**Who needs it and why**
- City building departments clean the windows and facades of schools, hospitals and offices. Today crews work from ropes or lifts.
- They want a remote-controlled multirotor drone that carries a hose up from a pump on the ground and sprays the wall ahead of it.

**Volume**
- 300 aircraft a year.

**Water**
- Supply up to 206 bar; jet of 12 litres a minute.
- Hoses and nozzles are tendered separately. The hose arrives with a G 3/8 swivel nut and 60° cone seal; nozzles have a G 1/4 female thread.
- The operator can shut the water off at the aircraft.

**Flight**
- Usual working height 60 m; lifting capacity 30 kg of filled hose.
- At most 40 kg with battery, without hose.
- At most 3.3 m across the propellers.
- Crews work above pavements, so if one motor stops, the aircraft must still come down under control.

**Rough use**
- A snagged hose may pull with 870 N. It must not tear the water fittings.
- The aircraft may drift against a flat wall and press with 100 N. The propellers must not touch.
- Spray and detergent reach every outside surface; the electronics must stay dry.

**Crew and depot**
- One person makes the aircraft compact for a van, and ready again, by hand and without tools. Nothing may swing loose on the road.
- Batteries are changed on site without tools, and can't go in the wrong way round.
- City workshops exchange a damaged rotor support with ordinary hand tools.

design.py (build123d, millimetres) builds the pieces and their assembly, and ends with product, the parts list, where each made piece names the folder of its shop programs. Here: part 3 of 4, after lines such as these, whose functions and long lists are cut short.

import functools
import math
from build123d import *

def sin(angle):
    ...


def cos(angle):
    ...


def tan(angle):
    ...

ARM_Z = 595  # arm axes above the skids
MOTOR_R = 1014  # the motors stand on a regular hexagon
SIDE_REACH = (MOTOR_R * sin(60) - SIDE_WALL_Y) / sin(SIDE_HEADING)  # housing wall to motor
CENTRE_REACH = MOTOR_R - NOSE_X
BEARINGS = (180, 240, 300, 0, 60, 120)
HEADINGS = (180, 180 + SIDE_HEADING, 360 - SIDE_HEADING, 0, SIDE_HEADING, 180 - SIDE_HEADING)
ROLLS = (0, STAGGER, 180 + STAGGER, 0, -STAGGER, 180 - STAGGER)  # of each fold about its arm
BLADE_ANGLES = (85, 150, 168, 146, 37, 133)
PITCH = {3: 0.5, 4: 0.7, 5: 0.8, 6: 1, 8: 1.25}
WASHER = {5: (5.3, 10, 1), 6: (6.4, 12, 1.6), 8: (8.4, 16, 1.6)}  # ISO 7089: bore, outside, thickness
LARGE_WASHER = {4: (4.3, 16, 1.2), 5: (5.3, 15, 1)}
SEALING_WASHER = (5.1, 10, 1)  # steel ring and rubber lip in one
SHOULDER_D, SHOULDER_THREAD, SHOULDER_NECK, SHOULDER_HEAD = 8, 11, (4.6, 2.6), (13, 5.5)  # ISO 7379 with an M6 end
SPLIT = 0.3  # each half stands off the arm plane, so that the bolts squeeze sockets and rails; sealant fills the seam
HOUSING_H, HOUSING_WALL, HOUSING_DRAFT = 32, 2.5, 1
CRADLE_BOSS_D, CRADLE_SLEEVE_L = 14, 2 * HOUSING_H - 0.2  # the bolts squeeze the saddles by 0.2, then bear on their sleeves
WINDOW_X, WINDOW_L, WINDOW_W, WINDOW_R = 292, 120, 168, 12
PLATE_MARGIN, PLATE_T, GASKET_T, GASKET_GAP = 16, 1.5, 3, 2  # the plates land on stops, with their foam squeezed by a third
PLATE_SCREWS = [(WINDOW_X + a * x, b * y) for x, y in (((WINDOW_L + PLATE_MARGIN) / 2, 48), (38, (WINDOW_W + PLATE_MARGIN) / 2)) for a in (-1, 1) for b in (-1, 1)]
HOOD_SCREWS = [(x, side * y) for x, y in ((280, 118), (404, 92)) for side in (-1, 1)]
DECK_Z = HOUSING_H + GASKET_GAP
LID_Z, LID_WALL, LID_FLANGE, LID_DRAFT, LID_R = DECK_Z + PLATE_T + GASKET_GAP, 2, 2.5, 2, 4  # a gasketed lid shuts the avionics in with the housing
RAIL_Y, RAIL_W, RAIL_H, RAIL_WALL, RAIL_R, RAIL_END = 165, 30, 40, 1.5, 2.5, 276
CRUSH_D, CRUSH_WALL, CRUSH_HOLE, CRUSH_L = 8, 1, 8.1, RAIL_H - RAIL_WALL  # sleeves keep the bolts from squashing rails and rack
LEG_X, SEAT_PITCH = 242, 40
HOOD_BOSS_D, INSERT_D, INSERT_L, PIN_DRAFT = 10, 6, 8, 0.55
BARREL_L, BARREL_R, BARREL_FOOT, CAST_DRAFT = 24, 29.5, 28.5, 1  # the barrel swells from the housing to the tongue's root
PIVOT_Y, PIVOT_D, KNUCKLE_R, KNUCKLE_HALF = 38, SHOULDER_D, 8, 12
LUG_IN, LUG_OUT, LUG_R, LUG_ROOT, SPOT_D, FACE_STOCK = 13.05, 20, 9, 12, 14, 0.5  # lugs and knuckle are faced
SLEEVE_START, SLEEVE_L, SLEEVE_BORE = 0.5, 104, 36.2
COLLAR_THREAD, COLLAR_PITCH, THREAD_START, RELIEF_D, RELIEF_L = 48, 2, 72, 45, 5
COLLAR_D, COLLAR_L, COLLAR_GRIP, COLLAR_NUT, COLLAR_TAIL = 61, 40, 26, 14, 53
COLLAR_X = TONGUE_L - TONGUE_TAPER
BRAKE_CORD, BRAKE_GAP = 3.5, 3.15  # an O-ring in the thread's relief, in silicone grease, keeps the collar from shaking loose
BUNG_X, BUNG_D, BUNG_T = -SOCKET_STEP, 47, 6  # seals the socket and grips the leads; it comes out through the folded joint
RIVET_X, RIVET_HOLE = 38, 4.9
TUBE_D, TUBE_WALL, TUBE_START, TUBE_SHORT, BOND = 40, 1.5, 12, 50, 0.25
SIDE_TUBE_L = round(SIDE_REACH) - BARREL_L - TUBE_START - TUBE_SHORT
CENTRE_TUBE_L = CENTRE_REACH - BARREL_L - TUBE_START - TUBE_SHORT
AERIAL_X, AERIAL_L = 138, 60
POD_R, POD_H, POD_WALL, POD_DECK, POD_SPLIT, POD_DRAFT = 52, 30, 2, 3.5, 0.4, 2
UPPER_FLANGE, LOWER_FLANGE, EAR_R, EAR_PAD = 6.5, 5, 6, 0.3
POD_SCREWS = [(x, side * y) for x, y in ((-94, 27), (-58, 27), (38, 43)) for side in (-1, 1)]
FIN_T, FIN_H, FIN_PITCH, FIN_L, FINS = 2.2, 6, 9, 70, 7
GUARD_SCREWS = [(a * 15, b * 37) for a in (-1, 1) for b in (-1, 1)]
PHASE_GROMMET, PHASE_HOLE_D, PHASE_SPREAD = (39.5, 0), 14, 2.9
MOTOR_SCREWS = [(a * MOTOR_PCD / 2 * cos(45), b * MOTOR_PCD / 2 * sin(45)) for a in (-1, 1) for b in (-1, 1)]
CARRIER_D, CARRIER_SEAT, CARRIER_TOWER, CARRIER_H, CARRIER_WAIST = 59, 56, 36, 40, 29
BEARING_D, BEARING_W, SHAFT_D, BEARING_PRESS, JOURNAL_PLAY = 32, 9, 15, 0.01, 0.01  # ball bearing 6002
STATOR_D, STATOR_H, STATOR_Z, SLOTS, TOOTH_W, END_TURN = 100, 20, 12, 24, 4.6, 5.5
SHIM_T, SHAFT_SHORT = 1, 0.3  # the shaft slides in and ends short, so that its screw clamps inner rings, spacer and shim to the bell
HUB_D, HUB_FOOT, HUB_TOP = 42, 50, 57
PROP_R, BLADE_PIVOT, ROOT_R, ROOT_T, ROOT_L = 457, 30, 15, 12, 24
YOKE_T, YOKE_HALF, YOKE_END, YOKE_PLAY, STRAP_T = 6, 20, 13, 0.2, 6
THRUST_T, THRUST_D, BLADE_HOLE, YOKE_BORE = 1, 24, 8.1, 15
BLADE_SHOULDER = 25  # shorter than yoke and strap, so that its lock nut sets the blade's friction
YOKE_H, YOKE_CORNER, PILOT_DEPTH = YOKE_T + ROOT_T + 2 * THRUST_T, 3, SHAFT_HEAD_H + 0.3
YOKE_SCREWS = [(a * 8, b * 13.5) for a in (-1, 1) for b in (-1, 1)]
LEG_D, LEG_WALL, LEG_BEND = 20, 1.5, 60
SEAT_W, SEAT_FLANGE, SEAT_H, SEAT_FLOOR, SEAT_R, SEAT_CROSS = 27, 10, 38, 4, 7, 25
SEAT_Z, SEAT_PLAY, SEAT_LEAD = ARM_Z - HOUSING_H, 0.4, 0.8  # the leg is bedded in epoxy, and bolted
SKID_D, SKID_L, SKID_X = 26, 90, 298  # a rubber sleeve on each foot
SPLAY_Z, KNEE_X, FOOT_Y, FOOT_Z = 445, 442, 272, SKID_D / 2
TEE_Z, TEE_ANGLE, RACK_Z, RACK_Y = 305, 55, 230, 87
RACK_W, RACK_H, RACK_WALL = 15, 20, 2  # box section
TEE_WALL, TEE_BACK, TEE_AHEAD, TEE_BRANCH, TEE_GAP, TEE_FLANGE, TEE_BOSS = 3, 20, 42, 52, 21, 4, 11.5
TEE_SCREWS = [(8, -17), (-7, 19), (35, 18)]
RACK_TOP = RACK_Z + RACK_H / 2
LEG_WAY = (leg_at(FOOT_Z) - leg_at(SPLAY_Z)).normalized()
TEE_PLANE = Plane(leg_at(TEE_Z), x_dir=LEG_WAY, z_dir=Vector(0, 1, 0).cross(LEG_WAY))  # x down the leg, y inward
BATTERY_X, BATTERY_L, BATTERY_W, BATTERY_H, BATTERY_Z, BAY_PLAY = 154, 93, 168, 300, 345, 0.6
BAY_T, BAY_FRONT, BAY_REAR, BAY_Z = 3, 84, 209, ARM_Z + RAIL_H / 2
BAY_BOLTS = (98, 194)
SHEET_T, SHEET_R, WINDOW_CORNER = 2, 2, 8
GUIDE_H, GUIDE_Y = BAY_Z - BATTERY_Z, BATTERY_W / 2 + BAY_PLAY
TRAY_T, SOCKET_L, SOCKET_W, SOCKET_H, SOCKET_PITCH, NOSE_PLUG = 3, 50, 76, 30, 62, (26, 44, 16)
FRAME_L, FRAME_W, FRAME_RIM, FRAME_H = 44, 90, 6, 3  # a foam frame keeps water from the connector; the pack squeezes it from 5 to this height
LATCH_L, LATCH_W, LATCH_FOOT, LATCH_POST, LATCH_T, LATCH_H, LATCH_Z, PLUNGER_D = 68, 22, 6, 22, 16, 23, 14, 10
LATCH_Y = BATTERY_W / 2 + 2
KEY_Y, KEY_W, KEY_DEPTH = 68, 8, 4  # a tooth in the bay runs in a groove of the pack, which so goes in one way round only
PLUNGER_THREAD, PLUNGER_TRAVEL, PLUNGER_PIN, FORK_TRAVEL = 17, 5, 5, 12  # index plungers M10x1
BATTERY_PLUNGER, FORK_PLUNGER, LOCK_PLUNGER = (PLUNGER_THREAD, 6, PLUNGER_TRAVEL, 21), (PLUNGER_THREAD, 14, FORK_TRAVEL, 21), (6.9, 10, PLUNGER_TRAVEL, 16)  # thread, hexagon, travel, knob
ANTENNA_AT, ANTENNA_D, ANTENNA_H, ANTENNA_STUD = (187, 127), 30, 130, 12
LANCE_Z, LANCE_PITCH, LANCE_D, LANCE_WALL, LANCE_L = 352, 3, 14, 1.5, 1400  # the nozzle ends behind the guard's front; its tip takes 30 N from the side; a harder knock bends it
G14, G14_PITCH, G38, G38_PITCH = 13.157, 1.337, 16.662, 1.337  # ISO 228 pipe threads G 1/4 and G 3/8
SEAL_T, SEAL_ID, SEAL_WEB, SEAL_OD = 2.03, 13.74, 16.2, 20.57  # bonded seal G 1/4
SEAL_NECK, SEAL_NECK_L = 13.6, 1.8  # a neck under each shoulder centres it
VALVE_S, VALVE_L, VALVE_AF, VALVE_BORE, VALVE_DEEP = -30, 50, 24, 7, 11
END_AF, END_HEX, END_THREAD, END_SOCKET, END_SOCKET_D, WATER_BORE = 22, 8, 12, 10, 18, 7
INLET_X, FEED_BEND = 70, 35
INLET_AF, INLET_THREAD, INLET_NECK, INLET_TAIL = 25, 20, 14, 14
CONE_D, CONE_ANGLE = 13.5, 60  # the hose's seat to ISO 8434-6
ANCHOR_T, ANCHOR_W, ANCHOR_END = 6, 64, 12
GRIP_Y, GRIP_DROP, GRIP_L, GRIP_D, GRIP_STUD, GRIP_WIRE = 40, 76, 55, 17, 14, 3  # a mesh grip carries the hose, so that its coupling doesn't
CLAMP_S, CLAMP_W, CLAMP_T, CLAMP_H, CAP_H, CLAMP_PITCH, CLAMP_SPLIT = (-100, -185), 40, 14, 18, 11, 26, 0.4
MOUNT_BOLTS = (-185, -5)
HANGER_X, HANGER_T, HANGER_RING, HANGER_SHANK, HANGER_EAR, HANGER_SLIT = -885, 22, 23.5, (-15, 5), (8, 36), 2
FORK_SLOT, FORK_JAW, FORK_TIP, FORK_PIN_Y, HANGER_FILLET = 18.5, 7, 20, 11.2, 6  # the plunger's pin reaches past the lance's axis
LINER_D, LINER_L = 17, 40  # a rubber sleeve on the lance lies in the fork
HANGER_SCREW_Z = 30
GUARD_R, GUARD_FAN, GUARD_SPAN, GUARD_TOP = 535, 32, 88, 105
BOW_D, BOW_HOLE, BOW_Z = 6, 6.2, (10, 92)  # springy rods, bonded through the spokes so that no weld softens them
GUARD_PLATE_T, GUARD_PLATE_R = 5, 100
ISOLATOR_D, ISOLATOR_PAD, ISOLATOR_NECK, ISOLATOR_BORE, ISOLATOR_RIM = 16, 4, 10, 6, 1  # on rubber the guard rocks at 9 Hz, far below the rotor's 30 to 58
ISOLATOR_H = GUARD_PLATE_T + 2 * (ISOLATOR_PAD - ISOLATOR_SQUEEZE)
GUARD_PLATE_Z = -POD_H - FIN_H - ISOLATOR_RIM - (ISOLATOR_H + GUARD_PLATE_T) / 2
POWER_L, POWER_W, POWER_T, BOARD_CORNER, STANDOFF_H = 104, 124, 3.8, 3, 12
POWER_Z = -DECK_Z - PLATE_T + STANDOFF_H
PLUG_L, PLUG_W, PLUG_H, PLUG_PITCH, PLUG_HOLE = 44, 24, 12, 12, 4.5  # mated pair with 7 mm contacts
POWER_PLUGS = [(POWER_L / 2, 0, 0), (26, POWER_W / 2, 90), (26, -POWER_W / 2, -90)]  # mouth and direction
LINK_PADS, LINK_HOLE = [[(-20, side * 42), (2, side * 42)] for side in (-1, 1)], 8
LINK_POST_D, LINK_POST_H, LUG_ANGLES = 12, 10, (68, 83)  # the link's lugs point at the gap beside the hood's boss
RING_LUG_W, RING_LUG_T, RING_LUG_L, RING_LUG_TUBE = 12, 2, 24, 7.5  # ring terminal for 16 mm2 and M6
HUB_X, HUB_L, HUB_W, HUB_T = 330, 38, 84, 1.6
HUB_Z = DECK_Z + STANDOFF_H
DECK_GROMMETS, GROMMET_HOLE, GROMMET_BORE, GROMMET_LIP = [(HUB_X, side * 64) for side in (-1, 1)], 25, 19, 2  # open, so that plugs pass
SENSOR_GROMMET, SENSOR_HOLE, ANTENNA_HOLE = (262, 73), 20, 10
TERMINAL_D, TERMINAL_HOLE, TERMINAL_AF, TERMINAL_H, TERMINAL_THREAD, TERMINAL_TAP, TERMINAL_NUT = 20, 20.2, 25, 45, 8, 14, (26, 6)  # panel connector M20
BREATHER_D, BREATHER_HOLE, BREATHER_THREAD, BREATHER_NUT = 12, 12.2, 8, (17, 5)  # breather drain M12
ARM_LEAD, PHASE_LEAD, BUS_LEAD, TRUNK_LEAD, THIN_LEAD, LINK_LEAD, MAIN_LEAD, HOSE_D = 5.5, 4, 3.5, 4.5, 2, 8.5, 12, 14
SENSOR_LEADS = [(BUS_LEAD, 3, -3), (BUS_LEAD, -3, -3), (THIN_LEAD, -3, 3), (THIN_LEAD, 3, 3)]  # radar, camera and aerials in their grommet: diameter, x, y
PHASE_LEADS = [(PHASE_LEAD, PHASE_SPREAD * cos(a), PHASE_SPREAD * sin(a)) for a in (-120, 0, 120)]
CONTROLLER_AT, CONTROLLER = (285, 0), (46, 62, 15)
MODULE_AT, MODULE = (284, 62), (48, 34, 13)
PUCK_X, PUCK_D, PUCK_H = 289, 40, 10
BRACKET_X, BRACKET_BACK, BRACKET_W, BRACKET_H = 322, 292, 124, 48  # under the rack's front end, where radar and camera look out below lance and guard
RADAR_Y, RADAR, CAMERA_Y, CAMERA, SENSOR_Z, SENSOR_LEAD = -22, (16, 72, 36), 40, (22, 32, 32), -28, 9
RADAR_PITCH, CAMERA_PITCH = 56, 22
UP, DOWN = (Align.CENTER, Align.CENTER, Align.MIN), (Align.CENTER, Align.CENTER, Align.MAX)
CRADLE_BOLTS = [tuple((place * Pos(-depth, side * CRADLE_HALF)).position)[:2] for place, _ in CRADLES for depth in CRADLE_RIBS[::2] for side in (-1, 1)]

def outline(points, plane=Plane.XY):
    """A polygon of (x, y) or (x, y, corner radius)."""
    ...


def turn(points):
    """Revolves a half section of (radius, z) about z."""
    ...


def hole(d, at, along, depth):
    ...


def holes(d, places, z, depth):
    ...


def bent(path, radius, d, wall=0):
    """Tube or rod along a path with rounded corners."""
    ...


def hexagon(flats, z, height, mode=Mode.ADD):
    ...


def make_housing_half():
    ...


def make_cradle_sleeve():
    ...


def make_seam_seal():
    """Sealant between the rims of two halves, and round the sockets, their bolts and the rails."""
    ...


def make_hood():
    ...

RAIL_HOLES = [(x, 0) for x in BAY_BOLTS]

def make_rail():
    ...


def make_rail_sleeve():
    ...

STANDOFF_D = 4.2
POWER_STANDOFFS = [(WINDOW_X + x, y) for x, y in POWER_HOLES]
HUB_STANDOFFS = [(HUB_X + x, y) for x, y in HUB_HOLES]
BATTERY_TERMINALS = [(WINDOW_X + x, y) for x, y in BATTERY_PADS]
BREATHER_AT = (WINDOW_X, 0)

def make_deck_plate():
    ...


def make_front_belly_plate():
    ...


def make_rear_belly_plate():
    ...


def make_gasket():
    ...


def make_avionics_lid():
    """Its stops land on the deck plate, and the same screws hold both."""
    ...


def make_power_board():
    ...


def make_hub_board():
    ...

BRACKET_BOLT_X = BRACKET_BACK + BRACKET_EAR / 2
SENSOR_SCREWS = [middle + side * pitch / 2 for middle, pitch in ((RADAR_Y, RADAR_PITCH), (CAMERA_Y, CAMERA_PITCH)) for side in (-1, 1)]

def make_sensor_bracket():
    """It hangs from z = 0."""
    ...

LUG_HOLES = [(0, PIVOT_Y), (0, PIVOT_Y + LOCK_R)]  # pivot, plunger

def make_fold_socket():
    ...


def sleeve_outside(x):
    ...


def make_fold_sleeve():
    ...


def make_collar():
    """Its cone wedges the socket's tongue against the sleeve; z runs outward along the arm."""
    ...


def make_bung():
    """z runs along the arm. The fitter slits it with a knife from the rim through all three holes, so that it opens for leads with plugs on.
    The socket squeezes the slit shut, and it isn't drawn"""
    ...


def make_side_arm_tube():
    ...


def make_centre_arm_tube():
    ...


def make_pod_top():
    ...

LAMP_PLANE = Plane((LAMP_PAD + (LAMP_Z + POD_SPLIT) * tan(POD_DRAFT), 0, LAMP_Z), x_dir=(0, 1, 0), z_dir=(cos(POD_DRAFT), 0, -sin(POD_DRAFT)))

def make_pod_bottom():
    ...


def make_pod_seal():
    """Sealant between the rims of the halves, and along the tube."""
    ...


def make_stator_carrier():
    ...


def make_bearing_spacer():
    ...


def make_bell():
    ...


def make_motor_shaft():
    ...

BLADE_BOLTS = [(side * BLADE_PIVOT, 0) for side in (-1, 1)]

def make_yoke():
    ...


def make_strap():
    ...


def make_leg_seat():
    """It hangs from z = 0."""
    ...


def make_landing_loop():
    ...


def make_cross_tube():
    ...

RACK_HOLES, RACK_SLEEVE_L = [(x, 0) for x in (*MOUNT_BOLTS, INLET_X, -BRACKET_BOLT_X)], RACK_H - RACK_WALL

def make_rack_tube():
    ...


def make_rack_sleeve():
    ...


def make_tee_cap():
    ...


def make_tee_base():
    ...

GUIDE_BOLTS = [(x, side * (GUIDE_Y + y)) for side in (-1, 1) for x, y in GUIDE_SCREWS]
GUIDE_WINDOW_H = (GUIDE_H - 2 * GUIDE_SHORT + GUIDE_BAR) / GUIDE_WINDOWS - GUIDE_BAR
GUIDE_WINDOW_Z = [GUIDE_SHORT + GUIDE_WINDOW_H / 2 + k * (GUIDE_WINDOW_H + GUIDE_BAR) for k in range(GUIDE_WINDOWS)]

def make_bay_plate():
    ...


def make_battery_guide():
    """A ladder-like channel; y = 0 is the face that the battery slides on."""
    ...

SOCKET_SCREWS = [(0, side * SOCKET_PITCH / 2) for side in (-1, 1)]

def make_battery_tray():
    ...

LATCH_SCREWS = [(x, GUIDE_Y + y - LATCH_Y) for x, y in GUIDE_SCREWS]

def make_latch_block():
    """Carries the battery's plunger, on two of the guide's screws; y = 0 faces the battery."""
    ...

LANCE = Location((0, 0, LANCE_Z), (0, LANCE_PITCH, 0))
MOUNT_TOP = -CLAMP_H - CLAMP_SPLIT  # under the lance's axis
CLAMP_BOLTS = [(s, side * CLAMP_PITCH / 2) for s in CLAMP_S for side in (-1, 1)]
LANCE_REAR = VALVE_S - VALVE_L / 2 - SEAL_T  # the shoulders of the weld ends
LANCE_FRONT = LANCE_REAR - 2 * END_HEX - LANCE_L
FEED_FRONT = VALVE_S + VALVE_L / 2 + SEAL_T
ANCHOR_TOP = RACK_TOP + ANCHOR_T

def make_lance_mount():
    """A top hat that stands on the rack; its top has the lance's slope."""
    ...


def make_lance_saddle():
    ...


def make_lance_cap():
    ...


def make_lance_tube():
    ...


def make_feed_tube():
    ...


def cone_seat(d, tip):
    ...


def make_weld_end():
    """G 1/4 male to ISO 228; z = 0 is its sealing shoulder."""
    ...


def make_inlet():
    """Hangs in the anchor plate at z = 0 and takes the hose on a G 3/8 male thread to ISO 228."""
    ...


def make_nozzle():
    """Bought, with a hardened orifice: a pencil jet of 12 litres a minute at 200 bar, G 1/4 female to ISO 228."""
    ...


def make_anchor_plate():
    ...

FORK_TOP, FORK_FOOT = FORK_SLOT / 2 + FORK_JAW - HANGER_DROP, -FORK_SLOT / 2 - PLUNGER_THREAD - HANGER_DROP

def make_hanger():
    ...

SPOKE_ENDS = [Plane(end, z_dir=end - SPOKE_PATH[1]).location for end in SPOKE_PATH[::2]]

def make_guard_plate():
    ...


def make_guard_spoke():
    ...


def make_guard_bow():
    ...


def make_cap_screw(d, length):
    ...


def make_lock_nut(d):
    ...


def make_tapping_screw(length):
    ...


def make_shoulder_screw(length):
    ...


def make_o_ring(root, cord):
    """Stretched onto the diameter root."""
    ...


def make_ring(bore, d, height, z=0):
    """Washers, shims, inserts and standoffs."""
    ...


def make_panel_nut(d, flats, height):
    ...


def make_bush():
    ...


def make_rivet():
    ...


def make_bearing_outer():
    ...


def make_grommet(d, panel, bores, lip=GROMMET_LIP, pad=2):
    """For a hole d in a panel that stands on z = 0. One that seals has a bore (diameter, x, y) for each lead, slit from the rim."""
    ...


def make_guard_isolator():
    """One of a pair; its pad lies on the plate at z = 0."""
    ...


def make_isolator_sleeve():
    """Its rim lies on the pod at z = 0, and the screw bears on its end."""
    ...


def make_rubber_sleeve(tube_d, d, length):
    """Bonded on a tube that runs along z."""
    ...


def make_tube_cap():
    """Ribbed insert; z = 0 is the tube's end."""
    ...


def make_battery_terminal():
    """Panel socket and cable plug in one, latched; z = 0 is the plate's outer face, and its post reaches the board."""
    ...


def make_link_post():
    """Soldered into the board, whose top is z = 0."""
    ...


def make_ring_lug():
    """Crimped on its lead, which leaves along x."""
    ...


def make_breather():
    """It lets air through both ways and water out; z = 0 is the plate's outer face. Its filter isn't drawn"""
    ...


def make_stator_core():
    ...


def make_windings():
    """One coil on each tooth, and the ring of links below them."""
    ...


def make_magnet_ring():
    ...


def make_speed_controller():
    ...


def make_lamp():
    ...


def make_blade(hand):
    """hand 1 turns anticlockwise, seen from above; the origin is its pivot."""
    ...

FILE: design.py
# ================================================================ bought: supply, avionics and fittings
def make_battery():
    with BuildPart() as pack:
        Box(BATTERY_L, BATTERY_W, BATTERY_H, align=UP)
        fillet(pack.edges().filter_by(Axis.Z), 8)
        chamfer(pack.edges().group_by(Axis.Z)[-1], 5)
        chamfer(pack.edges().group_by(Axis.Z)[0], 2)
        with BuildSketch(Plane.YZ):  # handle
            with Locations((0, BATTERY_H)):
                RectangleRounded(130, 60, 16)
                with Locations((0, 9)):
                    RectangleRounded(100, 20, 7, mode=Mode.SUBTRACT)
        extrude(amount=11, both=True)
        with Locations(*[(side * BATTERY_L / 2, 0, z) for side in (-1, 1) for z in GUIDE_WINDOW_Z]):
            Box(3, BATTERY_W - 50, GUIDE_WINDOW_H - 6, mode=Mode.SUBTRACT)  # cooling panels
        Box(NOSE_PLUG[0] + 0.6, NOSE_PLUG[1] + 0.6, NOSE_PLUG[2], align=UP, mode=Mode.SUBTRACT)
        Box(12, SOCKET_W, 5, align=UP, mode=Mode.SUBTRACT)
        Box(FRAME_L + 2, FRAME_W + 2, FRAME_H, align=UP, mode=Mode.SUBTRACT)  # room for the foam frame
        hole(PLUNGER_PIN + 2.5, (0, BATTERY_W / 2, GUIDE_H + BAY_T + LATCH_Z), (0, -1, 0), 6)  # latch pocket
        ramp = [(BATTERY_W / 2, 0), (BATTERY_W / 2, 30), (BATTERY_W / 2 - PLUNGER_TRAVEL - 0.5, 0)]  # pushes the latch back as the pack goes in
        extrude(outline(ramp, Plane.YZ), PLUNGER_PIN, both=True, mode=Mode.SUBTRACT)
        with Locations((-BATTERY_L / 2, KEY_Y, 0)):
            Box(2 * KEY_DEPTH + 2, KEY_W + 2, BATTERY_H, align=UP, mode=Mode.SUBTRACT)  # key groove
    return pack.part


def make_battery_socket():
    """It hangs under the tray at z = 0."""
    with BuildPart() as socket:
        Box(SOCKET_L, SOCKET_W, SOCKET_H, align=DOWN)
        Box(*NOSE_PLUG[:2], NOSE_PLUG[2] + TRAY_T, align=UP)
        fillet(socket.edges().filter_by(Axis.Z), 4)
        chamfer(socket.edges().group_by(Axis.Z)[-1], 2)
        holes(4, SOCKET_SCREWS, -10, 10)
    return socket.part


def make_battery_seal():
    """Stuck on the tray at z = 0, and drawn as the seated pack squeezes it."""
    with BuildPart() as seal:
        Box(FRAME_L, FRAME_W, FRAME_H, align=UP)
        Box(FRAME_L - 2 * FRAME_RIM, FRAME_W - 2 * FRAME_RIM, FRAME_H, align=UP, mode=Mode.SUBTRACT)
    return seal.part


def make_plunger(thread, height, travel, knob):
    """Body and pin; the hexagon stands on z = 0."""
    tip, low, r, k = -thread - travel, height + 0.3, PLUNGER_PIN / 2, knob / 2
    with BuildPart() as body:
        Cylinder(PLUNGER_D / 2, thread, align=DOWN)
        hexagon(12, 0, height)
        holes(PLUNGER_PIN + 0.06, [(0, 0)], -thread, thread + height)
    with BuildPart() as pin:
        turn([(0, tip), (r - 0.4, tip), (r, tip + 0.4), (r, low), (0.6 * k, low), (0.6 * k, low + 0.7 * k, 0.5 * k), (k, low + 1.15 * k, 0.2 * k), (0.9 * k, low + 1.7 * k, 0.4 * k), (0, low + 1.9 * k)])
    return body.part, pin.part


def make_valve_body():
    with BuildPart() as body:
        with BuildSketch(Plane.YZ):
            RegularPolygon(VALVE_AF / 2, 6, major_radius=False)
        extrude(amount=VALVE_L / 2, both=True)
        Box(24, 26, 26)
        Cylinder(7, 20, align=UP)
        hole(VALVE_BORE, (-VALVE_L, 0, 0), (1, 0, 0), 2 * VALVE_L)
        for side in (-1, 1):
            hole(G14, (side * VALVE_L / 2, 0, 0), (-side, 0, 0), VALVE_DEEP)
        Sphere(7.1, mode=Mode.SUBTRACT)
        holes(6.6, [(0, 0)], 0, 20)
    return body.part


def make_valve_handle():
    with BuildPart() as handle:
        Sphere(7)
        Cylinder(3.25, 28, align=UP)
        hole(VALVE_BORE, (-VALVE_L, 0, 0), (1, 0, 0), 2 * VALVE_L)
        extrude(outline([(8, 20.3), (8, 26), (-12, 26, 6), (-24, 36, 6), (-62, 36, 2), (-62, 30, 2), (-26, 30, 6), (-14, 20.3, 6)], Plane.XZ), 7, both=True)
    return handle.part


def make_seal_lip():
    r, w = SEAL_ID / 2, SEAL_WEB / 2 - 0.01
    with BuildPart() as lip:
        turn([(r, 0.3 * SEAL_T), (r + 0.25 * (w - r), -0.3), (r + 0.5 * (w - r), -0.3), (w, 0), (w, SEAL_T), (r + 0.5 * (w - r), SEAL_T + 0.3), (r + 0.25 * (w - r), SEAL_T + 0.3), (r, 0.7 * SEAL_T)])
    return lip.part


HOSE_END_L, HOSE_NUT = 46, 11


def make_hose_end():
    """Swivel nut, cone and crimped ferrule; z = 0 is the inlet's tip."""
    with BuildPart() as end:
        hexagon(22, -4, HOSE_NUT + 4)
        turn([(0, -4), (6, -4), (6, -12), (9, -13), (9, 1 - HOSE_END_L), (8, -HOSE_END_L), (0, -HOSE_END_L)])
        holes(G38, [(0, 0)], 0, HOSE_NUT)
        turn([(0, 0), *cone_seat(CONE_D, 0)[:1], (CONE_D / 2 - 4 * tan(CONE_ANGLE / 2), 4), (0, 4)])
        holes(WATER_BORE, [(0, 0)], -HOSE_END_L, HOSE_END_L + HOSE_NUT)
    return end.part


def make_hose_grip():
    """A mesh stocking on two wires, whose studs pass up through the anchor plate from z = 0."""
    with BuildPart() as grip:
        with Locations((0, 0, -GRIP_DROP)):
            Cylinder(GRIP_D / 2, GRIP_L, align=DOWN)
            Cylinder(GRIP_D / 2 + GRIP_WIRE, 8, align=DOWN)
        for side in (-1, 1):
            bent([(0, side * GRIP_Y, -10), (0, side * GRIP_Y, -22), (0, side * GRIP_D / 2, -GRIP_DROP - 4)], 12, GRIP_WIRE)
            with Locations((0, side * GRIP_Y, 0)):
                Cylinder(4, 16, align=DOWN)
                Cylinder(2.5, GRIP_STUD, align=UP)
        holes(HOSE_D, [(0, 0)], -GRIP_DROP - GRIP_L, GRIP_L)
    return grip.part


def make_plug():
    """A mated pair, keyed by the bevels on its plus side; its leads leave at x = 0."""
    with BuildPart() as plug:
        extrude(outline([(-PLUG_W / 2, 0), (PLUG_W / 2 - 3, 0), (PLUG_W / 2, 3), (PLUG_W / 2, PLUG_H - 3), (PLUG_W / 2 - 3, PLUG_H), (-PLUG_W / 2, PLUG_H)], Plane.YZ), -PLUG_L)
        with Locations(*[(-x, 0, PLUG_H) for x in (6, 10, 14, PLUG_L / 2)]):
            Box(1.5, PLUG_W, 1.2, mode=Mode.SUBTRACT)
    return plug.part


def make_module(size):
    """A cased unit with grooves in its lid."""
    length, width, height = size
    with BuildPart() as case:
        Box(length, width, height, align=UP)
        chamfer(case.edges().filter_by(Axis.Z), 3)
        with Locations((0, 0, height)):
            with GridLocations(length / 6, 0, 5, 1):
                Box(1.5, width - 10, 1.6, mode=Mode.SUBTRACT)
    return case.part


def make_puck():
    with BuildPart() as puck:
        turn([(0, 0), (PUCK_D / 2, 0), (PUCK_D / 2, PUCK_H - 4, 3), (PUCK_D / 2 - 7, PUCK_H, 8), (0, PUCK_H)])
    return puck.part


def make_sensor(size, pitch, lens):
    """Radar or camera, looking along x."""
    with BuildPart() as sensor:
        Box(*size, align=(Align.MIN, Align.CENTER, Align.CENTER))
        fillet(sensor.edges().filter_by(Axis.X), 4)
        chamfer(sensor.edges().group_by(Axis.X)[-1], 2)
        if lens:
            with Locations((size[0], 0, 0)):
                Cone(lens / 2, lens / 2 - 1.5, 5, rotation=(0, 90, 0), align=UP)
        for side in (-1, 1):
            hole(3, (0, side * pitch / 2, 0), (1, 0, 0), 8)
    return sensor.part


def make_antenna():
    r, stud = ANTENNA_D / 2, ANTENNA_STUD / 2
    with BuildPart() as antenna:
        turn([(0, -10), (stud, -10), (stud, 0), (r, 0), (r, 8), (r - 4, 14), (r - 4, 42), (r + 1, 48), (r + 1, 62), (r - 0.5, 64), (r - 1.5, ANTENNA_H, 4), (0, ANTENNA_H)])
    return antenna.part


def make_aerial():
    """A whip on a clip for 40 mm tube, which runs along x."""
    r = TUBE_D / 2
    with BuildPart() as aerial:
        turn([(0, -r - 1), (6, -r - 1), (6, -r - 18), (4.5, -r - 22), (3.5, -r - AERIAL_L, 2), (0, -r - AERIAL_L)])
        Cylinder(r + 2.5, 14, rotation=(0, 90, 0))
        hole(TUBE_D, (-10, 0, 0), (1, 0, 0), 20)
        with Locations((0, 0, r)):
            Box(20, 26, r, mode=Mode.SUBTRACT)
    return aerial.part


# ================================================================ where things stand
ARMS = range(6)
SIDE_ARMS, CENTRE_ARMS, AERIAL_ARMS = (1, 2, 4, 5), (0, 3), (1, 5)
FLIP = Rot(180, 0, 0)
ALONG_X, ALONG_Y = Rot(0, 90, 0), Rot(-90, 0, 0)  # lay a piece's z along +x or +y
ENDS = [Location((0, 0, ARM_Z), 180), Location((0, 0, ARM_Z))]  # front, rear
SIDES = [Rot(0, 0, 180), Rot(0, 0, 0)]  # left, right
PODS = [Location((MOTOR_R * cos(b), MOTOR_R * sin(b), ARM_Z), h) for b, h in zip(BEARINGS, HEADINGS)]
REACHES = [CENTRE_REACH if k in CENTRE_ARMS else SIDE_REACH for k in ARMS]
JOINTS = [pod * Pos(BARREL_L - reach, 0, 0) for pod, reach in zip(PODS, REACHES)]
FOLDS = [joint * Rot(roll, 0, 0) for joint, roll in zip(JOINTS, ROLLS)]
UPRIGHT = [FLIP if cos(roll) < 0 else Location() for roll in ROLLS]
PIVOTS = [fold * Pos(0, PIVOT_Y, 0) * up for fold, up in zip(FOLDS, UPRIGHT)]
LOCKS = [fold * Pos(*LUG_HOLES[1]) * up * Pos(0, 0, LUG_OUT) for fold, up in zip(FOLDS, UPRIGHT)]
TUBES = [joint * Pos(TUBE_START, 0, 0) * up for joint, up in zip(JOINTS, UPRIGHT)]
MOTORS = [pod * Pos(0, 0, POD_H) for pod in PODS]
ROTORS = [motor * Rot(0, 0, angle - heading) for motor, angle, heading in zip(MOTORS, BLADE_ANGLES, HEADINGS)]
YOKES = [rotor * Pos(0, 0, HUB_TOP) for rotor in ROTORS]
BLADES = [[yoke * Rot(0, 0, a) * Pos(BLADE_PIVOT, 0, YOKE_T + THRUST_T + ROOT_T / 2) for a in (0, 180)] for yoke in YOKES]
SEATS = [Pos(a * LEG_X, b * RAIL_Y, SEAT_Z) for a in (-1, 1) for b in (-1, 1)]
RIGHT_TEE = TEE_PLANE.location
LEFT_TEE = Plane((TEE_PLANE.origin.X, -TEE_PLANE.origin.Y, TEE_Z), x_dir=(LEG_WAY.X, -LEG_WAY.Y, LEG_WAY.Z), z_dir=-TEE_PLANE.z_dir).location
TEES = [side * tee for side in SIDES for tee in (RIGHT_TEE, LEFT_TEE)]
BAY = Pos(BATTERY_X, 0, BATTERY_Z)
LATCH = Pos(BATTERY_X, LATCH_Y, BAY_Z + BAY_T)
VALVE = LANCE * Pos(VALVE_S, 0, 0)
FORWARD = Rot(0, -90, 0) * Rot(0, 0, 30)
WELD_ENDS = [LANCE * Pos(FEED_FRONT, 0, 0) * ALONG_X * Rot(0, 0, 30), LANCE * Pos(LANCE_REAR, 0, 0) * FORWARD, LANCE * Pos(LANCE_FRONT, 0, 0) * ALONG_X * Rot(0, 0, 30)]
SEALS = [end * Pos(0, 0, -SEAL_T) for end in WELD_ENDS]
NOZZLE = LANCE * Pos(LANCE_FRONT - SEAL_T, 0, 0) * FORWARD
INLET = Pos(INLET_X, 0, ANCHOR_TOP)
HOSE_END = INLET * Pos(0, 0, -INLET_NECK - INLET_TAIL)
HANGER = Plane((HANGER_X - HANGER_T / 2, 0, ARM_Z), x_dir=(0, 1, 0), z_dir=(1, 0, 0)).location
BATTERY_LATCH = LATCH * Pos(0, LATCH_T, LATCH_Z) * ALONG_Y
LANCE_LATCH = HANGER * Pos(FORK_PIN_Y, FORK_FOOT, HANGER_T / 2) * Rot(90, 0, 0)
BRACKET = Location((0, 0, RACK_TOP - RACK_H), 180)
SENSORS = BRACKET * Pos(BRACKET_X, 0, SENSOR_Z)
LINK_POSTS = [end * Location((WINDOW_X + x, side * y, POWER_Z + POWER_T), side * angle) for end, side in zip(ENDS, (1, -1)) for (x, y), angle in zip(LINK_PADS[1], LUG_ANGLES)]
ISOLATORS = [PODS[0] * Pos(x, y, -POD_H - FIN_H) for x, y in GUARD_SCREWS]
RACK_BOLTS = [(x, side * RACK_Y, RACK_TOP + t) for x, t in (*[(x, SHEET_T) for x in MOUNT_BOLTS], (INLET_X, ANCHOR_T), (-BRACKET_BOLT_X, WASHER[5][2])) for side in (-1, 1)]
BAY_PLACES = [(x, side * RAIL_Y) for x in BAY_BOLTS for side in (-1, 1)]
# where heads and nuts bear on the housings, z pointing out of the nylon
BOLT_SEATS = [end * Pos(x, y, HOUSING_H) for end in ENDS for x, y in CRADLE_BOLTS]
NUT_SEATS = [end * Pos(x, y, -HOUSING_H) * FLIP for end in ENDS for x, y in CRADLE_BOLTS]
RAIL_SEATS = [place * Pos(side * SEAT_PITCH / 2, 0, 2 * HOUSING_H) for place in SEATS for side in (-1, 1)]
HOOD_SEATS = [end * Pos(x, y, -HOUSING_H) * FLIP for end in ENDS for x, y in HOOD_SCREWS]
PIVOT_SEATS = [pivot * Pos(0, 0, -LUG_OUT) * FLIP for pivot in PIVOTS]
BLADE_SEATS = [place * Pos(x, y, 0) * FLIP for place in YOKES for x, y in BLADE_BOLTS]
ON_WASHER = {d: Pos(0, 0, thick) for d, (_, _, thick) in WASHER.items()}


def xyz(place, *point):
    return [round(v, 3) for v in (place * Pos(*point)).position] if point else [round(v, 3) for v in place.position]


def way(place, *direction):
    return [round(v, 5) for v in (place * Pos(*direction)).position - place.position]


def copies(name, *numbers):
    return [f"{name}-{n}" for n in numbers]


def share(name, k, each=1):
    """The copies of a piece that belong to the k-th arm, end or corner."""
    return copies(name, *range(k * each + 1, (k + 1) * each + 1))


def route(body, place, corners, radius):
    """Points and directions of a cable along a line with rounded corners."""
    corners = [Vector(c) for c in corners]
    legs = [(b - a).normalized() for a, b in zip(corners, corners[1:])]
    stops = [(corners[0], legs[0])]
    for corner, a, b in zip(corners[1:], legs, legs[1:]):
        half = a.get_angle(b) / 2
        bend = [(corner - a * radius * tan(half), a), (corner + (b - a).normalized() * radius * (1 / cos(half) - 1), (a + b).normalized()), (corner + b * radius * tan(half), b)]
        stops += [stop for stop in bend[::1 if half > 20 else 2] if (stop[0] - stops[-1][0]).length > 1 and (stop[0] - corners[-1]).length > 1]
    return [[body, xyz(place, *p), way(place, *d)] for p, d in [*stops, (corners[-1], legs[-1])]]


if __name__ == "__main__":
    housing_half, hood, rail, gasket, deck_plate = make_housing_half(), make_hood(), make_rail(), make_gasket(), make_deck_plate()
    socket, sleeve, collar, side_tube, centre_tube = make_fold_socket(), make_fold_sleeve(), make_collar(), make_side_arm_tube(), make_centre_arm_tube()
    pod_top, pod_bottom, carrier, bell, shaft, yoke, strap = make_pod_top(), make_pod_bottom(), make_stator_carrier(), make_bell(), make_motor_shaft(), make_yoke(), make_strap()
    seat, loop, cross_tube, rack_tube, tee_cap, tee_base = make_leg_seat(), make_landing_loop(), make_cross_tube(), make_rack_tube(), make_tee_cap(), make_tee_base()

    guide, saddle, cap, weld_end, spoke, bow = make_battery_guide(), make_lance_saddle(), make_lance_cap(), make_weld_end(), make_guard_spoke(), make_guard_bow()
    power_board, hub_board, plug, module = make_power_board(), make_hub_board(), make_plug(), make_module(MODULE)
    core, windings, magnets, esc, lamp, aerial = make_stator_core(), make_windings(), make_magnet_ring(), make_speed_controller(), make_lamp(), make_aerial()
    left_blade, right_blade, bush, rivet, brake_ring = make_blade(1), make_blade(-1), make_bush(), make_rivet(), make_o_ring(RELIEF_D, BRAKE_CORD)
    pivot_screw, blade_screw, plate_screw, long_screw = make_shoulder_screw(2 * LUG_OUT), make_shoulder_screw(BLADE_SHOULDER), make_tapping_screw(13), make_tapping_screw(16)
    seam_seal, bung, rail_sleeve, rack_sleeve, washer = make_seam_seal(), make_bung(), make_rail_sleeve(), make_rack_sleeve(), {d: make_ring(*size) for d, size in WASHER.items()}
    cradle_sleeve, sealing_washer, large_washer = make_cradle_sleeve(), make_ring(*SEALING_WASHER), {d: make_ring(*size) for d, size in LARGE_WASHER.items()}
    avionics_lid, pod_seal, spacer, skid, link_post, lug = make_avionics_lid(), make_pod_seal(), make_bearing_spacer(), make_rubber_sleeve(LEG_D, SKID_D, SKID_L), make_link_post(), make_ring_lug()
    inner_ring, outer_ring, shim = make_ring(SHAFT_D, 20.4, BEARING_W), make_bearing_outer(), make_ring(SHAFT_D + 0.05, 21, SHIM_T)
    end_washer, thrust_washer = make_ring(6.4, 18, 1.6), make_ring(SHOULDER_D + 0.2, THRUST_D, THRUST_T)
    insert, standoff = make_ring(5, INSERT_D, INSERT_L, -INSERT_L), make_ring(3, STANDOFF_D, STANDOFF_H)
    grommet, phase_grommet = make_grommet(GROMMET_HOLE, PLATE_T, [(GROMMET_BORE, 0, 0)]), make_grommet(PHASE_HOLE_D, POD_DECK, PHASE_LEADS, 1.2, 1.8)
    isolator, isolator_sleeve = make_guard_isolator(), make_isolator_sleeve()
    terminal, terminal_nut, breather, breather_nut = make_battery_terminal(), make_panel_nut(TERMINAL_D, *TERMINAL_NUT), make_breather(), make_panel_nut(BREATHER_D, *BREATHER_NUT)
    screw, nut, tube_cap, seal_ring, seal_lip = make_cap_screw, make_lock_nut, make_tube_cap(), make_ring(SEAL_WEB, SEAL_OD, SEAL_T), make_seal_lip()
    (plunger_body, plunger_pin), (fork_body, fork_pin), (lock_body, lock_pin) = (make_plunger(*size) for size in (BATTERY_PLUNGER, FORK_PLUNGER, LOCK_PLUNGER))
    belly_z, squeeze = -DECK_Z - PLATE_T, (GASKET_T - GASKET_GAP) / 2

    assembly = Compound(children=[
        *[end * up * housing_half for end in ENDS for up in (Location(), FLIP)],  # Housing half
        *[end * hood for end in ENDS],  # Hood
        *[Pos(0, side * RAIL_Y, ARM_Z) * rail for side in (-1, 1)],  # Rail
        *[Pos(x, side * RAIL_Y, BAY_Z - CRUSH_L) * rail_sleeve for side in (-1, 1) for x, _ in RAIL_HOLES],  # Rail sleeve
        *[end * seam_seal for end in ENDS],  # Seam seal
        *[place * Pos(0, 0, -HOUSING_H - CRADLE_SLEEVE_L / 2) * cradle_sleeve for place in BOLT_SEATS + RAIL_SEATS],  # Cradle sleeve
        *[place * large_washer[5] for place in BOLT_SEATS + NUT_SEATS + RAIL_SEATS],  # Housing washer
        *[place * sealing_washer for place in HOOD_SEATS],  # Sealing washer
        *[place * ON_WASHER[5] * screw(5, 75) for place in BOLT_SEATS],  # Housing bolt
        *[place * ON_WASHER[5] * nut(5) for place in NUT_SEATS],  # Housing nut
        *[place * ON_WASHER[5] * screw(5, 75) for place in RAIL_SEATS],  # Rail bolt
        *[end * Pos(x, y, HOUSING_H) * FLIP * insert for end in ENDS for x, y in HOOD_SCREWS],  # Hood insert
        *[place * ON_WASHER[5] * screw(5, 75) for place in HOOD_SEATS],  # Hood screw
        *[end * up * Pos(0, 0, z - squeeze) * gasket for end in ENDS for up, z in ((FLIP, HOUSING_H), (Location(), HOUSING_H), (Location(), -belly_z))],  # Gasket
        *[end * Pos(0, 0, DECK_Z) * deck_plate for end in ENDS],  # Deck plate
        ENDS[0] * Pos(0, 0, belly_z) * make_front_belly_plate(),  # Front belly plate-1
        ENDS[1] * Pos(0, 0, belly_z) * make_rear_belly_plate(),  # Rear belly plate-1
        *[end * FLIP * Pos(x, y, -belly_z) * plate_screw for end in ENDS for x, y in PLATE_SCREWS],  # Plate screw
        *[end * avionics_lid for end in ENDS],  # Avionics lid
        *[end * Pos(x, y, LID_Z + LID_FLANGE) * long_screw for end in ENDS for x, y in PLATE_SCREWS],  # Lid screw
        *[end * Pos(*BREATHER_AT, belly_z) * FLIP * breather for end in ENDS],  # Breather drain
        *[end * Pos(*BREATHER_AT, -DECK_Z) * breather_nut for end in ENDS],  # Breather nut
        *[end * Pos(x, y, z) * standoff for end in ENDS for places, z in ((POWER_STANDOFFS, belly_z), (HUB_STANDOFFS, DECK_Z)) for x, y in places],  # Standoff
        *[end * Pos(x, y, z) * screw(3, 8) for end in ENDS for places, z in ((POWER_STANDOFFS, POWER_Z + POWER_T), (HUB_STANDOFFS, HUB_Z + HUB_T)) for x, y in places],  # Board screw
        *[end * Pos(WINDOW_X, 0, POWER_Z) * power_board for end in ENDS],  # Power board
        *[end * Location((WINDOW_X + x, y, POWER_Z + POWER_T), a) * plug for end in ENDS for x, y, a in POWER_PLUGS],  # Arm plug
        *[end * Pos(HUB_X, 0, HUB_Z) * hub_board for end in ENDS],  # Hub board
        *[end * Pos(x, y, DECK_Z) * grommet for end in ENDS for x, y in DECK_GROMMETS],  # Deck grommet
        ENDS[0] * Pos(*SENSOR_GROMMET, belly_z) * make_grommet(SENSOR_HOLE, PLATE_T, SENSOR_LEADS),  # Belly grommet-1
        ENDS[1] * Pos(*SENSOR_GROMMET, belly_z) * make_grommet(ANTENNA_HOLE, PLATE_T, [(THIN_LEAD, 0, 0)]),  # Antenna grommet-1
        *[ENDS[1] * Pos(x, y, belly_z) * FLIP * terminal for x, y in BATTERY_TERMINALS],  # Battery terminal
        *[ENDS[1] * Pos(x, y, -DECK_Z) * terminal_nut for x, y in BATTERY_TERMINALS],  # Gland nut
        *[ENDS[1] * Pos(x, y, POWER_Z + POWER_T) * washer[8] for x, y in BATTERY_TERMINALS],  # Terminal washer
        *[ENDS[1] * Pos(x, y, POWER_Z + POWER_T) * ON_WASHER[8] * screw(8, 16) for x, y in BATTERY_TERMINALS],  # Terminal screw
        *[place * link_post for place in LINK_POSTS],  # Link post
        *[place * Pos(0, 0, LINK_POST_H) * lug for place in LINK_POSTS],  # Link lug
        *[place * Pos(0, 0, LINK_POST_H + RING_LUG_T) * screw(6, 10) for place in LINK_POSTS],  # Lug screw
        ENDS[0] * Pos(*CONTROLLER_AT, -belly_z) * make_module(CONTROLLER),  # Flight controller-1
        ENDS[0] * Pos(PUCK_X, 0, CONTROLLER[2] - belly_z) * make_puck(),  # Satellite puck-1
        ENDS[0] * Pos(MODULE_AT[0], -MODULE_AT[1], -belly_z) * module,  # Power unit-1
        ENDS[0] * Pos(*MODULE_AT, -belly_z) * module,  # Radio receiver-1
        ENDS[1] * Pos(*MODULE_AT, -belly_z) * module,  # RTK receiver-1
        BRACKET * make_sensor_bracket(),  # Sensor bracket-1
        SENSORS * Pos(0, RADAR_Y, 0) * make_sensor(RADAR, RADAR_PITCH, 0),  # Radar-1
        SENSORS * Pos(0, CAMERA_Y, 0) * make_sensor(CAMERA, CAMERA_PITCH, 16),  # Camera-1
        *[SENSORS * Pos(-SHEET_T, y, 0) * Rot(0, -90, 0) * screw(3, 8) for y in SENSOR_SCREWS],  # Sensor screw
        *[fold * socket for fold in FOLDS],  # Fold socket
        *[pivot * Pos(0, 0, LUG_OUT) * pivot_screw for pivot in PIVOTS],  # Pivot screw
        *[place * washer[6] for place in PIVOT_SEATS],  # Pivot washer
        *[place * ON_WASHER[6] * nut(6) for place in PIVOT_SEATS],  # Pivot nut
        *[place * lock_body for place in LOCKS],  # Fold plunger body
        *[place * lock_pin for place in LOCKS],  # Fold plunger pin
        *[joint * Plane.YZ.offset(BUNG_X).location * bung for joint in JOINTS],  # Bung
        *[fold * sleeve for fold in FOLDS],  # Fold sleeve
        *[pivot * up * Pos(0, 0, KNUCKLE_HALF) * bush for pivot in PIVOTS for up in (Location(), FLIP)],  # Pivot bush
        *[fold * Pos(RIVET_X, sleeve_outside(RIVET_X + 5), 0) * ALONG_Y * rivet for fold in FOLDS],  # Arm rivet
        *[fold * Pos(THREAD_START - RELIEF_L / 2, 0, 0) * ALONG_X * brake_ring for fold in FOLDS],  # Collar O-ring
        *[fold * Pos(COLLAR_X, 0, 0) * ALONG_X * collar for fold in FOLDS],  # Collar
        *[TUBES[k] * side_tube for k in SIDE_ARMS],  # Side arm tube
        *[TUBES[k] * centre_tube for k in CENTRE_ARMS],  # Centre arm tube
        *[JOINTS[k] * Pos(AERIAL_X, 0, 0) * aerial for k in AERIAL_ARMS],  # Aerial
        *[pod * pod_top for pod in PODS],  # Pod top
        *[pod * pod_bottom for pod in PODS],  # Pod bottom
        *[pod * pod_seal for pod in PODS],  # Pod seal
        *[pod * Pos(*PHASE_GROMMET, POD_H - POD_DECK) * phase_grommet for pod in PODS],  # Phase grommet
        *[pod * Pos(x, y, -POD_SPLIT - LOWER_FLANGE) * FLIP * screw(4, 12) for pod in PODS for x, y in POD_SCREWS],  # Pod screw
        *[pod * Pos(0, 0, POD_WALL - POD_H) * esc for pod in PODS],  # Speed controller
        *[pod * LAMP_PLANE.location * lamp for pod in PODS],  # Status lamp
        *[motor * carrier for motor in MOTORS],  # Stator carrier
        *[motor * Pos(x, y, -POD_DECK) * FLIP * screw(5, 12) for motor in MOTORS for x, y in MOTOR_SCREWS],  # Motor screw
        *[motor * Pos(0, 0, STATOR_Z) * core for motor in MOTORS],  # Stator core
        *[motor * Pos(0, 0, STATOR_Z) * windings for motor in MOTORS],  # Stator windings
        *[motor * Pos(0, 0, z) * outer_ring for motor in MOTORS for z in (0, CARRIER_H - BEARING_W)],  # Bearing outer ring
        *[rotor * Pos(0, 0, z) * inner_ring for rotor in ROTORS for z in (0, CARRIER_H - BEARING_W)],  # Bearing inner ring
        *[rotor * Pos(0, 0, BEARING_W) * spacer for rotor in ROTORS],  # Bearing spacer
        *[rotor * magnets for rotor in ROTORS],  # Magnet ring
        *[rotor * Pos(0, 0, CARRIER_H) * shim for rotor in ROTORS],  # Bell shim
        *[rotor * bell for rotor in ROTORS],  # Bell
        *[rotor * shaft for rotor in ROTORS],  # Motor shaft
        *[rotor * FLIP * end_washer for rotor in ROTORS],  # Shaft washer
        *[rotor * Pos(0, 0, -1.6) * FLIP * screw(6, 12) for rotor in ROTORS],  # Shaft screw
        *[place * yoke for place in YOKES],  # Yoke
        *[place * Pos(0, 0, YOKE_H) * strap for place in YOKES],  # Strap
        *[place * Pos(x, y, YOKE_H + STRAP_T) * screw(4, 35) for place in YOKES for x, y in YOKE_SCREWS],  # Yoke screw
        *[place * Pos(x, y, YOKE_H + STRAP_T) * blade_screw for place in YOKES for x, y in BLADE_BOLTS],  # Blade bolt
        *[place * washer[6] for place in BLADE_SEATS],  # Yoke washer
        *[place * ON_WASHER[6] * nut(6) for place in BLADE_SEATS],  # Blade nut
        *[place * up * Pos(0, 0, ROOT_T / 2) * thrust_washer for pair in BLADES for place in pair for up in (FLIP, Location())],  # Blade washer
        *[place * left_blade for pair in BLADES[0::2] for place in pair],  # Anticlockwise blade
        *[place * right_blade for pair in BLADES[1::2] for place in pair],  # Clockwise blade
        *[place * seat for place in SEATS],  # Leg seat
        *[side * loop for side in SIDES],  # Landing loop
        *[side * Pos(a * SKID_X, FOOT_Y, FOOT_Z) * ALONG_X * skid for side in SIDES for a in (-1, 1)],  # Skid sleeve
        *[place * Rot(0, 0, 180 * (k % 2 == 0)) * Pos(0, SEAT_W / 2, -SEAT_CROSS) * ALONG_Y * screw(5, 35) for k, place in enumerate(SEATS)],  # Leg bolt
        *[place * Rot(0, 0, 180 * (k % 2 == 1)) * Pos(0, SEAT_W / 2, -SEAT_CROSS) * ALONG_Y * nut(5) for k, place in enumerate(SEATS)],  # Leg nut
        *[side * cross_tube for side in SIDES],  # Cross tube
        *[Pos(0, side * RACK_Y, RACK_Z) * rack_tube for side in (-1, 1)],  # Rack tube
        *[tee * tee_cap for tee in TEES],  # Tee cap
        *[tee * FLIP * tee_base for tee in TEES],  # Tee base
        *[tee * Pos(x, y, SPLIT + TEE_FLANGE + 2) * long_screw for tee in TEES for x, y in TEE_SCREWS],  # Tee screw
        Pos(0, 0, BAY_Z) * make_bay_plate(),  # Bay plate-1
        *[Pos(x, y, BAY_Z + BAY_T) * screw(5, 50) for x, y in BAY_PLACES],  # Bay bolt
        *[Pos(x, y, BAY_Z - RAIL_H) * FLIP * nut(5) for x, y in BAY_PLACES],  # Bay nut
        *[BAY * side * Pos(0, GUIDE_Y, 0) * guide for side in SIDES],  # Battery guide
        BAY * Pos(0, 0, -TRAY_T) * make_battery_tray(),  # Battery tray-1
        *[BAY * Pos(x, y, GUIDE_H + BAY_T) * screw(4, 12) for x, y in GUIDE_BOLTS[:2]],  # Guide screw
        *[BAY * Pos(x, y, -TRAY_T) * FLIP * screw(4, 12) for x, y in GUIDE_BOLTS],  # Tray screw
        *[LATCH * Pos(x, y, LATCH_FOOT) * screw(4, 20) for x, y in LATCH_SCREWS],  # Latch screw
        *[BAY * Pos(x, y, z) * up * nut(4) for z, up in ((GUIDE_H - SHEET_T, FLIP), (SHEET_T, Location())) for x, y in GUIDE_BOLTS],  # Guide nut
        BAY * Pos(0, 0, -TRAY_T) * make_battery_socket(),  # Battery socket-1
        *[BAY * Pos(x, y, 0) * screw(4, 10) for x, y in SOCKET_SCREWS],  # Socket screw
        BAY * make_battery_seal(),  # Battery seal-1
        LATCH * make_latch_block(),  # Latch block-1
        BATTERY_LATCH * plunger_body,  # Plunger body-1
        BATTERY_LATCH * plunger_pin,  # Plunger pin-1
        BAY * make_battery(),  # Battery-1
        Pos(*ANTENNA_AT, BAY_Z + BAY_T) * make_antenna(),  # RTK antenna-1
        Pos(*ANTENNA_AT, BAY_Z) * FLIP * make_panel_nut(ANTENNA_STUD, 17, 4),  # Antenna nut-1
        make_lance_mount(),  # Lance mount-1
        Pos(INLET_X, 0, RACK_TOP) * make_anchor_plate(),  # Anchor plate-1
        *[Pos(x, y, RACK_TOP - RACK_SLEEVE_L) * rack_sleeve for x, y, _ in RACK_BOLTS],  # Rack sleeve
        *[Pos(*at) * screw(5, 30) for at in RACK_BOLTS[:4]],  # Rack bolt
        *[Pos(*at) * screw(5, 35) for at in RACK_BOLTS[4:6]],  # Anchor bolt
        *[Pos(x, y, RACK_TOP) * washer[5] for x, y, _ in RACK_BOLTS[6:]],  # Bracket washer
        *[Pos(*at) * screw(5, 35) for at in RACK_BOLTS[6:]],  # Bracket bolt
        *[Pos(x, y, RACK_TOP - RACK_H - SHEET_T * (x == -BRACKET_BOLT_X)) * FLIP * nut(5) for x, y, _ in RACK_BOLTS],  # Rack nut
        *[LANCE * FLIP * Plane.YZ.offset(s - CLAMP_T / 2).location * saddle for s in CLAMP_S],  # Lance saddle
        *[LANCE * Plane.YZ.offset(s - CLAMP_T / 2).location * cap for s in CLAMP_S],  # Lance cap
        *[LANCE * Pos(s, y, MOUNT_TOP - SHEET_T) * FLIP * screw(5, 10) for s, y in CLAMP_BOLTS],  # Saddle screw
        *[LANCE * Pos(s, y, CLAMP_SPLIT + CAP_H) * screw(5, 20) for s, y in CLAMP_BOLTS],  # Clamp screw
        LANCE * Pos(LANCE_REAR - END_HEX, 0, 0) * FORWARD * make_lance_tube(),  # Lance tube-1
        LANCE * Pos(HANGER_X / cos(LANCE_PITCH), 0, 0) * ALONG_X * make_rubber_sleeve(LANCE_D, LINER_D, LINER_L),  # Lance liner-1
        make_feed_tube(),  # Feed tube-1
        *[place * weld_end for place in WELD_ENDS],  # Weld end
        *[place * seal_ring for place in SEALS],  # Seal ring
        *[place * seal_lip for place in SEALS],  # Seal lip
        VALVE * make_valve_body(),  # Valve body-1
        VALVE * make_valve_handle(),  # Valve handle-1
        NOZZLE * make_nozzle(),  # Nozzle-1
        INLET * make_inlet(),  # Inlet-1
        INLET * Pos(0, 0, -ANCHOR_T) * FLIP * make_panel_nut(INLET_THREAD, 27, 6),  # Inlet nut-1
        HOSE_END * make_hose_end(),  # Hose end-1
        Pos(INLET_X, 0, RACK_TOP) * make_hose_grip(),  # Hose grip-1
        *[INLET * Pos(0, side * GRIP_Y, 0) * nut(5) for side in (-1, 1)],  # Grip nut
        HANGER * make_hanger(),  # Hanger-1
        HANGER * Pos(HANGER_EAR[0], HANGER_SCREW_Z, HANGER_T / 2) * ALONG_X * screw(5, 16),  # Hanger screw-1
        LANCE_LATCH * fork_body,  # Fork plunger body-1
        LANCE_LATCH * fork_pin,  # Fork plunger pin-1
        PODS[0] * Pos(0, 0, GUARD_PLATE_Z) * make_guard_plate(),  # Guard plate-1
        *[PODS[0] * Rot(0, 0, a * GUARD_FAN) * spoke for a in (-1, 0, 1)],  # Guard spoke
        *[PODS[0] * Rot(0, 0, a * GUARD_FAN) * end * tube_cap for a in (-1, 0, 1) for end in SPOKE_ENDS],  # Spoke cap
        *[PODS[0] * Location((0, 0, z), -GUARD_SPAN / 2) * bow for z in BOW_Z],  # Guard bow
        *[PODS[0] * Pos(x, y, GUARD_PLATE_Z) * side * isolator for side in (Pos(0, 0, GUARD_PLATE_T), FLIP) for x, y in GUARD_SCREWS],  # Guard isolator
        *[place * isolator_sleeve for place in ISOLATORS],  # Isolator sleeve
        *[place * FLIP * Pos(0, 0, ISOLATOR_RIM + ISOLATOR_H) * large_washer[4] for place in ISOLATORS],  # Guard washer
        *[place * FLIP * Pos(0, 0, ISOLATOR_RIM + ISOLATOR_H + LARGE_WASHER[4][2]) * screw(4, 25) for place in ISOLATORS],  # Guard screw
    ])

    # ------------------------------------------------------------ pieces
    def thread(male, d, pitch, a, b):
        return {"male": male, "d": d, "pitch": pitch, "from": list(a), "to": list(b)}

    def made(material, finish, *names, **more):
        return {name: {"folder": name.lower().replace(" ", "_"), "material": material, "finish": finish, **more} for name in names}

    def standard(size, *names):
        return {name: {"bought": size, "finish": "stainless steel"} for name in names}

    def unit(name, bought, material, finish, grams, **more):
        return {name: {"bought": bought, "material": material, "finish": finish, "grams": grams, **more}}

    def shoulder_screw(name, length, grams):
        threads = [thread(True, 6, PITCH[6], (0, 0, -length - SHOULDER_NECK[1]), (0, 0, -length - SHOULDER_THREAD))]
        return unit(name, f"shoulder screw 8 x {length}, M6, ISO 7379, stainless", STAINLESS, "stainless steel", grams, threads=threads)

    def plunger(name, size, body_grams, pin_grams):
        length, _, travel, _ = size
        bought = f"index plunger M10x1, pin 5, travel {travel}, thread {length:.0f} long, no rest position"
        return {**unit(f"{name} body", bought, STAINLESS, "stainless steel", body_grams, threads=[thread(True, PLUNGER_D, 1, (0, 0, -1), (0, 0, -length))]),
                **unit(f"{name} pin", bought, "hardened stainless pin with a pa6 knob", "black", pin_grams)}

    ALU, SHEET, STAINLESS = "aluminium 6061-T6", "aluminium 5052-H32", "stainless steel 304"
    MOTOR = "frameless outrunner brushless motor 100 x 20, 24 slots, 28 poles, 100 KV, 14S, 6 N m rated, 11 N m peak, coated"
    VALVE_NAME = "stainless high-pressure ball valve G1/4, female, lever, DN 7, 400 bar"
    TUBE = "roll-wrapped carbon fibre tube 40 x 37, ground to 0.05, {} long, drilled"
    SEAL = "stainless bonded seal G 1/4, 13.74 x 20.57 x 2.03, nitrile, 400 bar"
    pieces = {
        **made("PA6-GF30", "black plastic", "Housing half", "Tee cap", "Tee base"),
        **made("ASA", "#f2e20c plastic", "Hood"), **made("ASA", "black plastic", "Avionics lid"),
        **made("foam", "black rubber", "Gasket"), **made("rubber EPDM", "black rubber", "Bung"),
        **made(ALU, "aluminium", "Rail sleeve", "Rack sleeve", "Cradle sleeve", "Bearing spacer"),
        **made("FR4", "green", "Power board", "Hub board"),
        **made(ALU, "black anodised", "Rail", "Stator carrier", "Bell", "Yoke", "Strap", "Leg seat", "Latch block", "Lance saddle", "Lance cap", "Hanger", "Anchor plate"),
        **made(ALU, "black paint", "Landing loop", "Cross tube", "Rack tube", "Guard plate", "Guard spoke"),
        **made("aluminium 7075-T6", "black anodised", "Guard bow"),
        **made(SHEET, "black anodised", "Deck plate", "Front belly plate", "Rear belly plate", "Sensor bracket", "Bay plate", "Battery guide", "Battery tray", "Lance mount"),
        **made("aluminium A380", "black paint", "Fold socket", "Pod top", "Pod bottom"),
        **made("aluminium A380", "black paint", "Fold sleeve", threads=[thread(True, COLLAR_THREAD, COLLAR_PITCH, (SLEEVE_L, 0, 0), (THREAD_START, 0, 0))]),
        **made(ALU, "black anodised", "Collar", threads=[thread(False, COLLAR_THREAD, COLLAR_PITCH, (0, 0, COLLAR_L), (0, 0, COLLAR_L - COLLAR_NUT))]),
        **made("stainless steel 303", "stainless steel", "Motor shaft"),
        **made(STAINLESS, "stainless steel", "Lance tube", "Feed tube"),
        **made(STAINLESS, "stainless steel", "Weld end", threads=[thread(True, G14, G14_PITCH, (0, 0, -END_THREAD), (0, 0, -SEAL_NECK_L - 2))]),
        **made(STAINLESS, "stainless steel", "Inlet", threads=[thread(True, INLET_THREAD, 1.5, (0, 0, -INLET_NECK), (0, 0, -2.5)), thread(True, G38, G38_PITCH, (0, 0, -INLET_NECK - INLET_TAIL), (0, 0, -INLET_NECK - 2))]),
        # screws in tapped metal go in with threadlocker, and bearings with retaining compound; neither is listed as a join
        **standard("ISO4762 M5x75", "Housing bolt", "Rail bolt", "Hood screw"),
        **standard("ISO4762 M5x50", "Bay bolt"), **standard("ISO4762 M5x35", "Leg bolt", "Anchor bolt", "Bracket bolt"), **standard("ISO4762 M5x30", "Rack bolt"),
        **standard("ISO4762 M5x20", "Clamp screw"), **standard("ISO4762 M5x10", "Saddle screw"),
        **standard("ISO4762 M5x16", "Hanger screw"), **standard("ISO4762 M5x12", "Motor screw"), **standard("ISO4762 M6x12", "Shaft screw"),
        **standard("ISO4762 M8x16", "Terminal screw"), **standard("ISO4762 M6x10", "Lug screw"), **standard("ISO4762 M4x25", "Guard screw"),
        **standard("ISO4762 M4x35", "Yoke screw"), **standard("ISO4762 M4x20", "Latch screw"), **standard("ISO4762 M4x12", "Pod screw", "Guide screw", "Tray screw"),
        **standard("ISO4762 M4x10", "Socket screw"), **standard("ISO4762 M3x8", "Sensor screw", "Board screw"),
        **standard("ISO7040 M5", "Housing nut", "Leg nut", "Bay nut", "Rack nut", "Grip nut"), **standard("ISO7040 M6", "Blade nut", "Pivot nut"), **standard("ISO10511 M4", "Guide nut"),
        **standard("ISO7089 M5", "Bracket washer"), **standard("ISO7089 M6", "Pivot washer", "Yoke washer"), **standard("ISO7089 M8", "Terminal washer"),
        **standard("TAPPING 3.9x13", "Plate screw"), **standard("TAPPING 3.9x16", "Tee screw", "Lid screw"), **standard("STANDOFF M3x12", "Standoff"), **standard("BEARING 6002", "Bearing inner ring", "Bearing outer ring"),
        "Hood insert": {"bought": "INSERT M5x8"},
        "Collar O-ring": {"bought": "ORING 44x3.5", "material": "rubber NBR", "finish": "black rubber"},
        **shoulder_screw("Pivot screw", 2 * LUG_OUT, 23), **shoulder_screw("Blade bolt", BLADE_SHOULDER, 17),
        **unit("Pivot bush", "flanged plain bush 8 x 10 x 10, flange 15, plastic", "filled pa6 with solid lubricant", "dark grey plastic", 0.55),
        **unit("Side arm tube", TUBE.format(SIDE_TUBE_L), "carbon fibre composite", "black", 175), **unit("Centre arm tube", TUBE.format(CENTRE_TUBE_L), "carbon fibre composite", "black", 135),
        **unit("Arm rivet", "blind rivet 4.8 x 10, dome, stainless, grip 4 to 6", STAINLESS, "stainless steel", 3, set=True),
        **unit("Seam seal", "polyurethane sealant", "polyurethane rubber", "black rubber", 5.5), **unit("Pod seal", "neutral-cure silicone sealant", "silicone", "black rubber", 0.8),
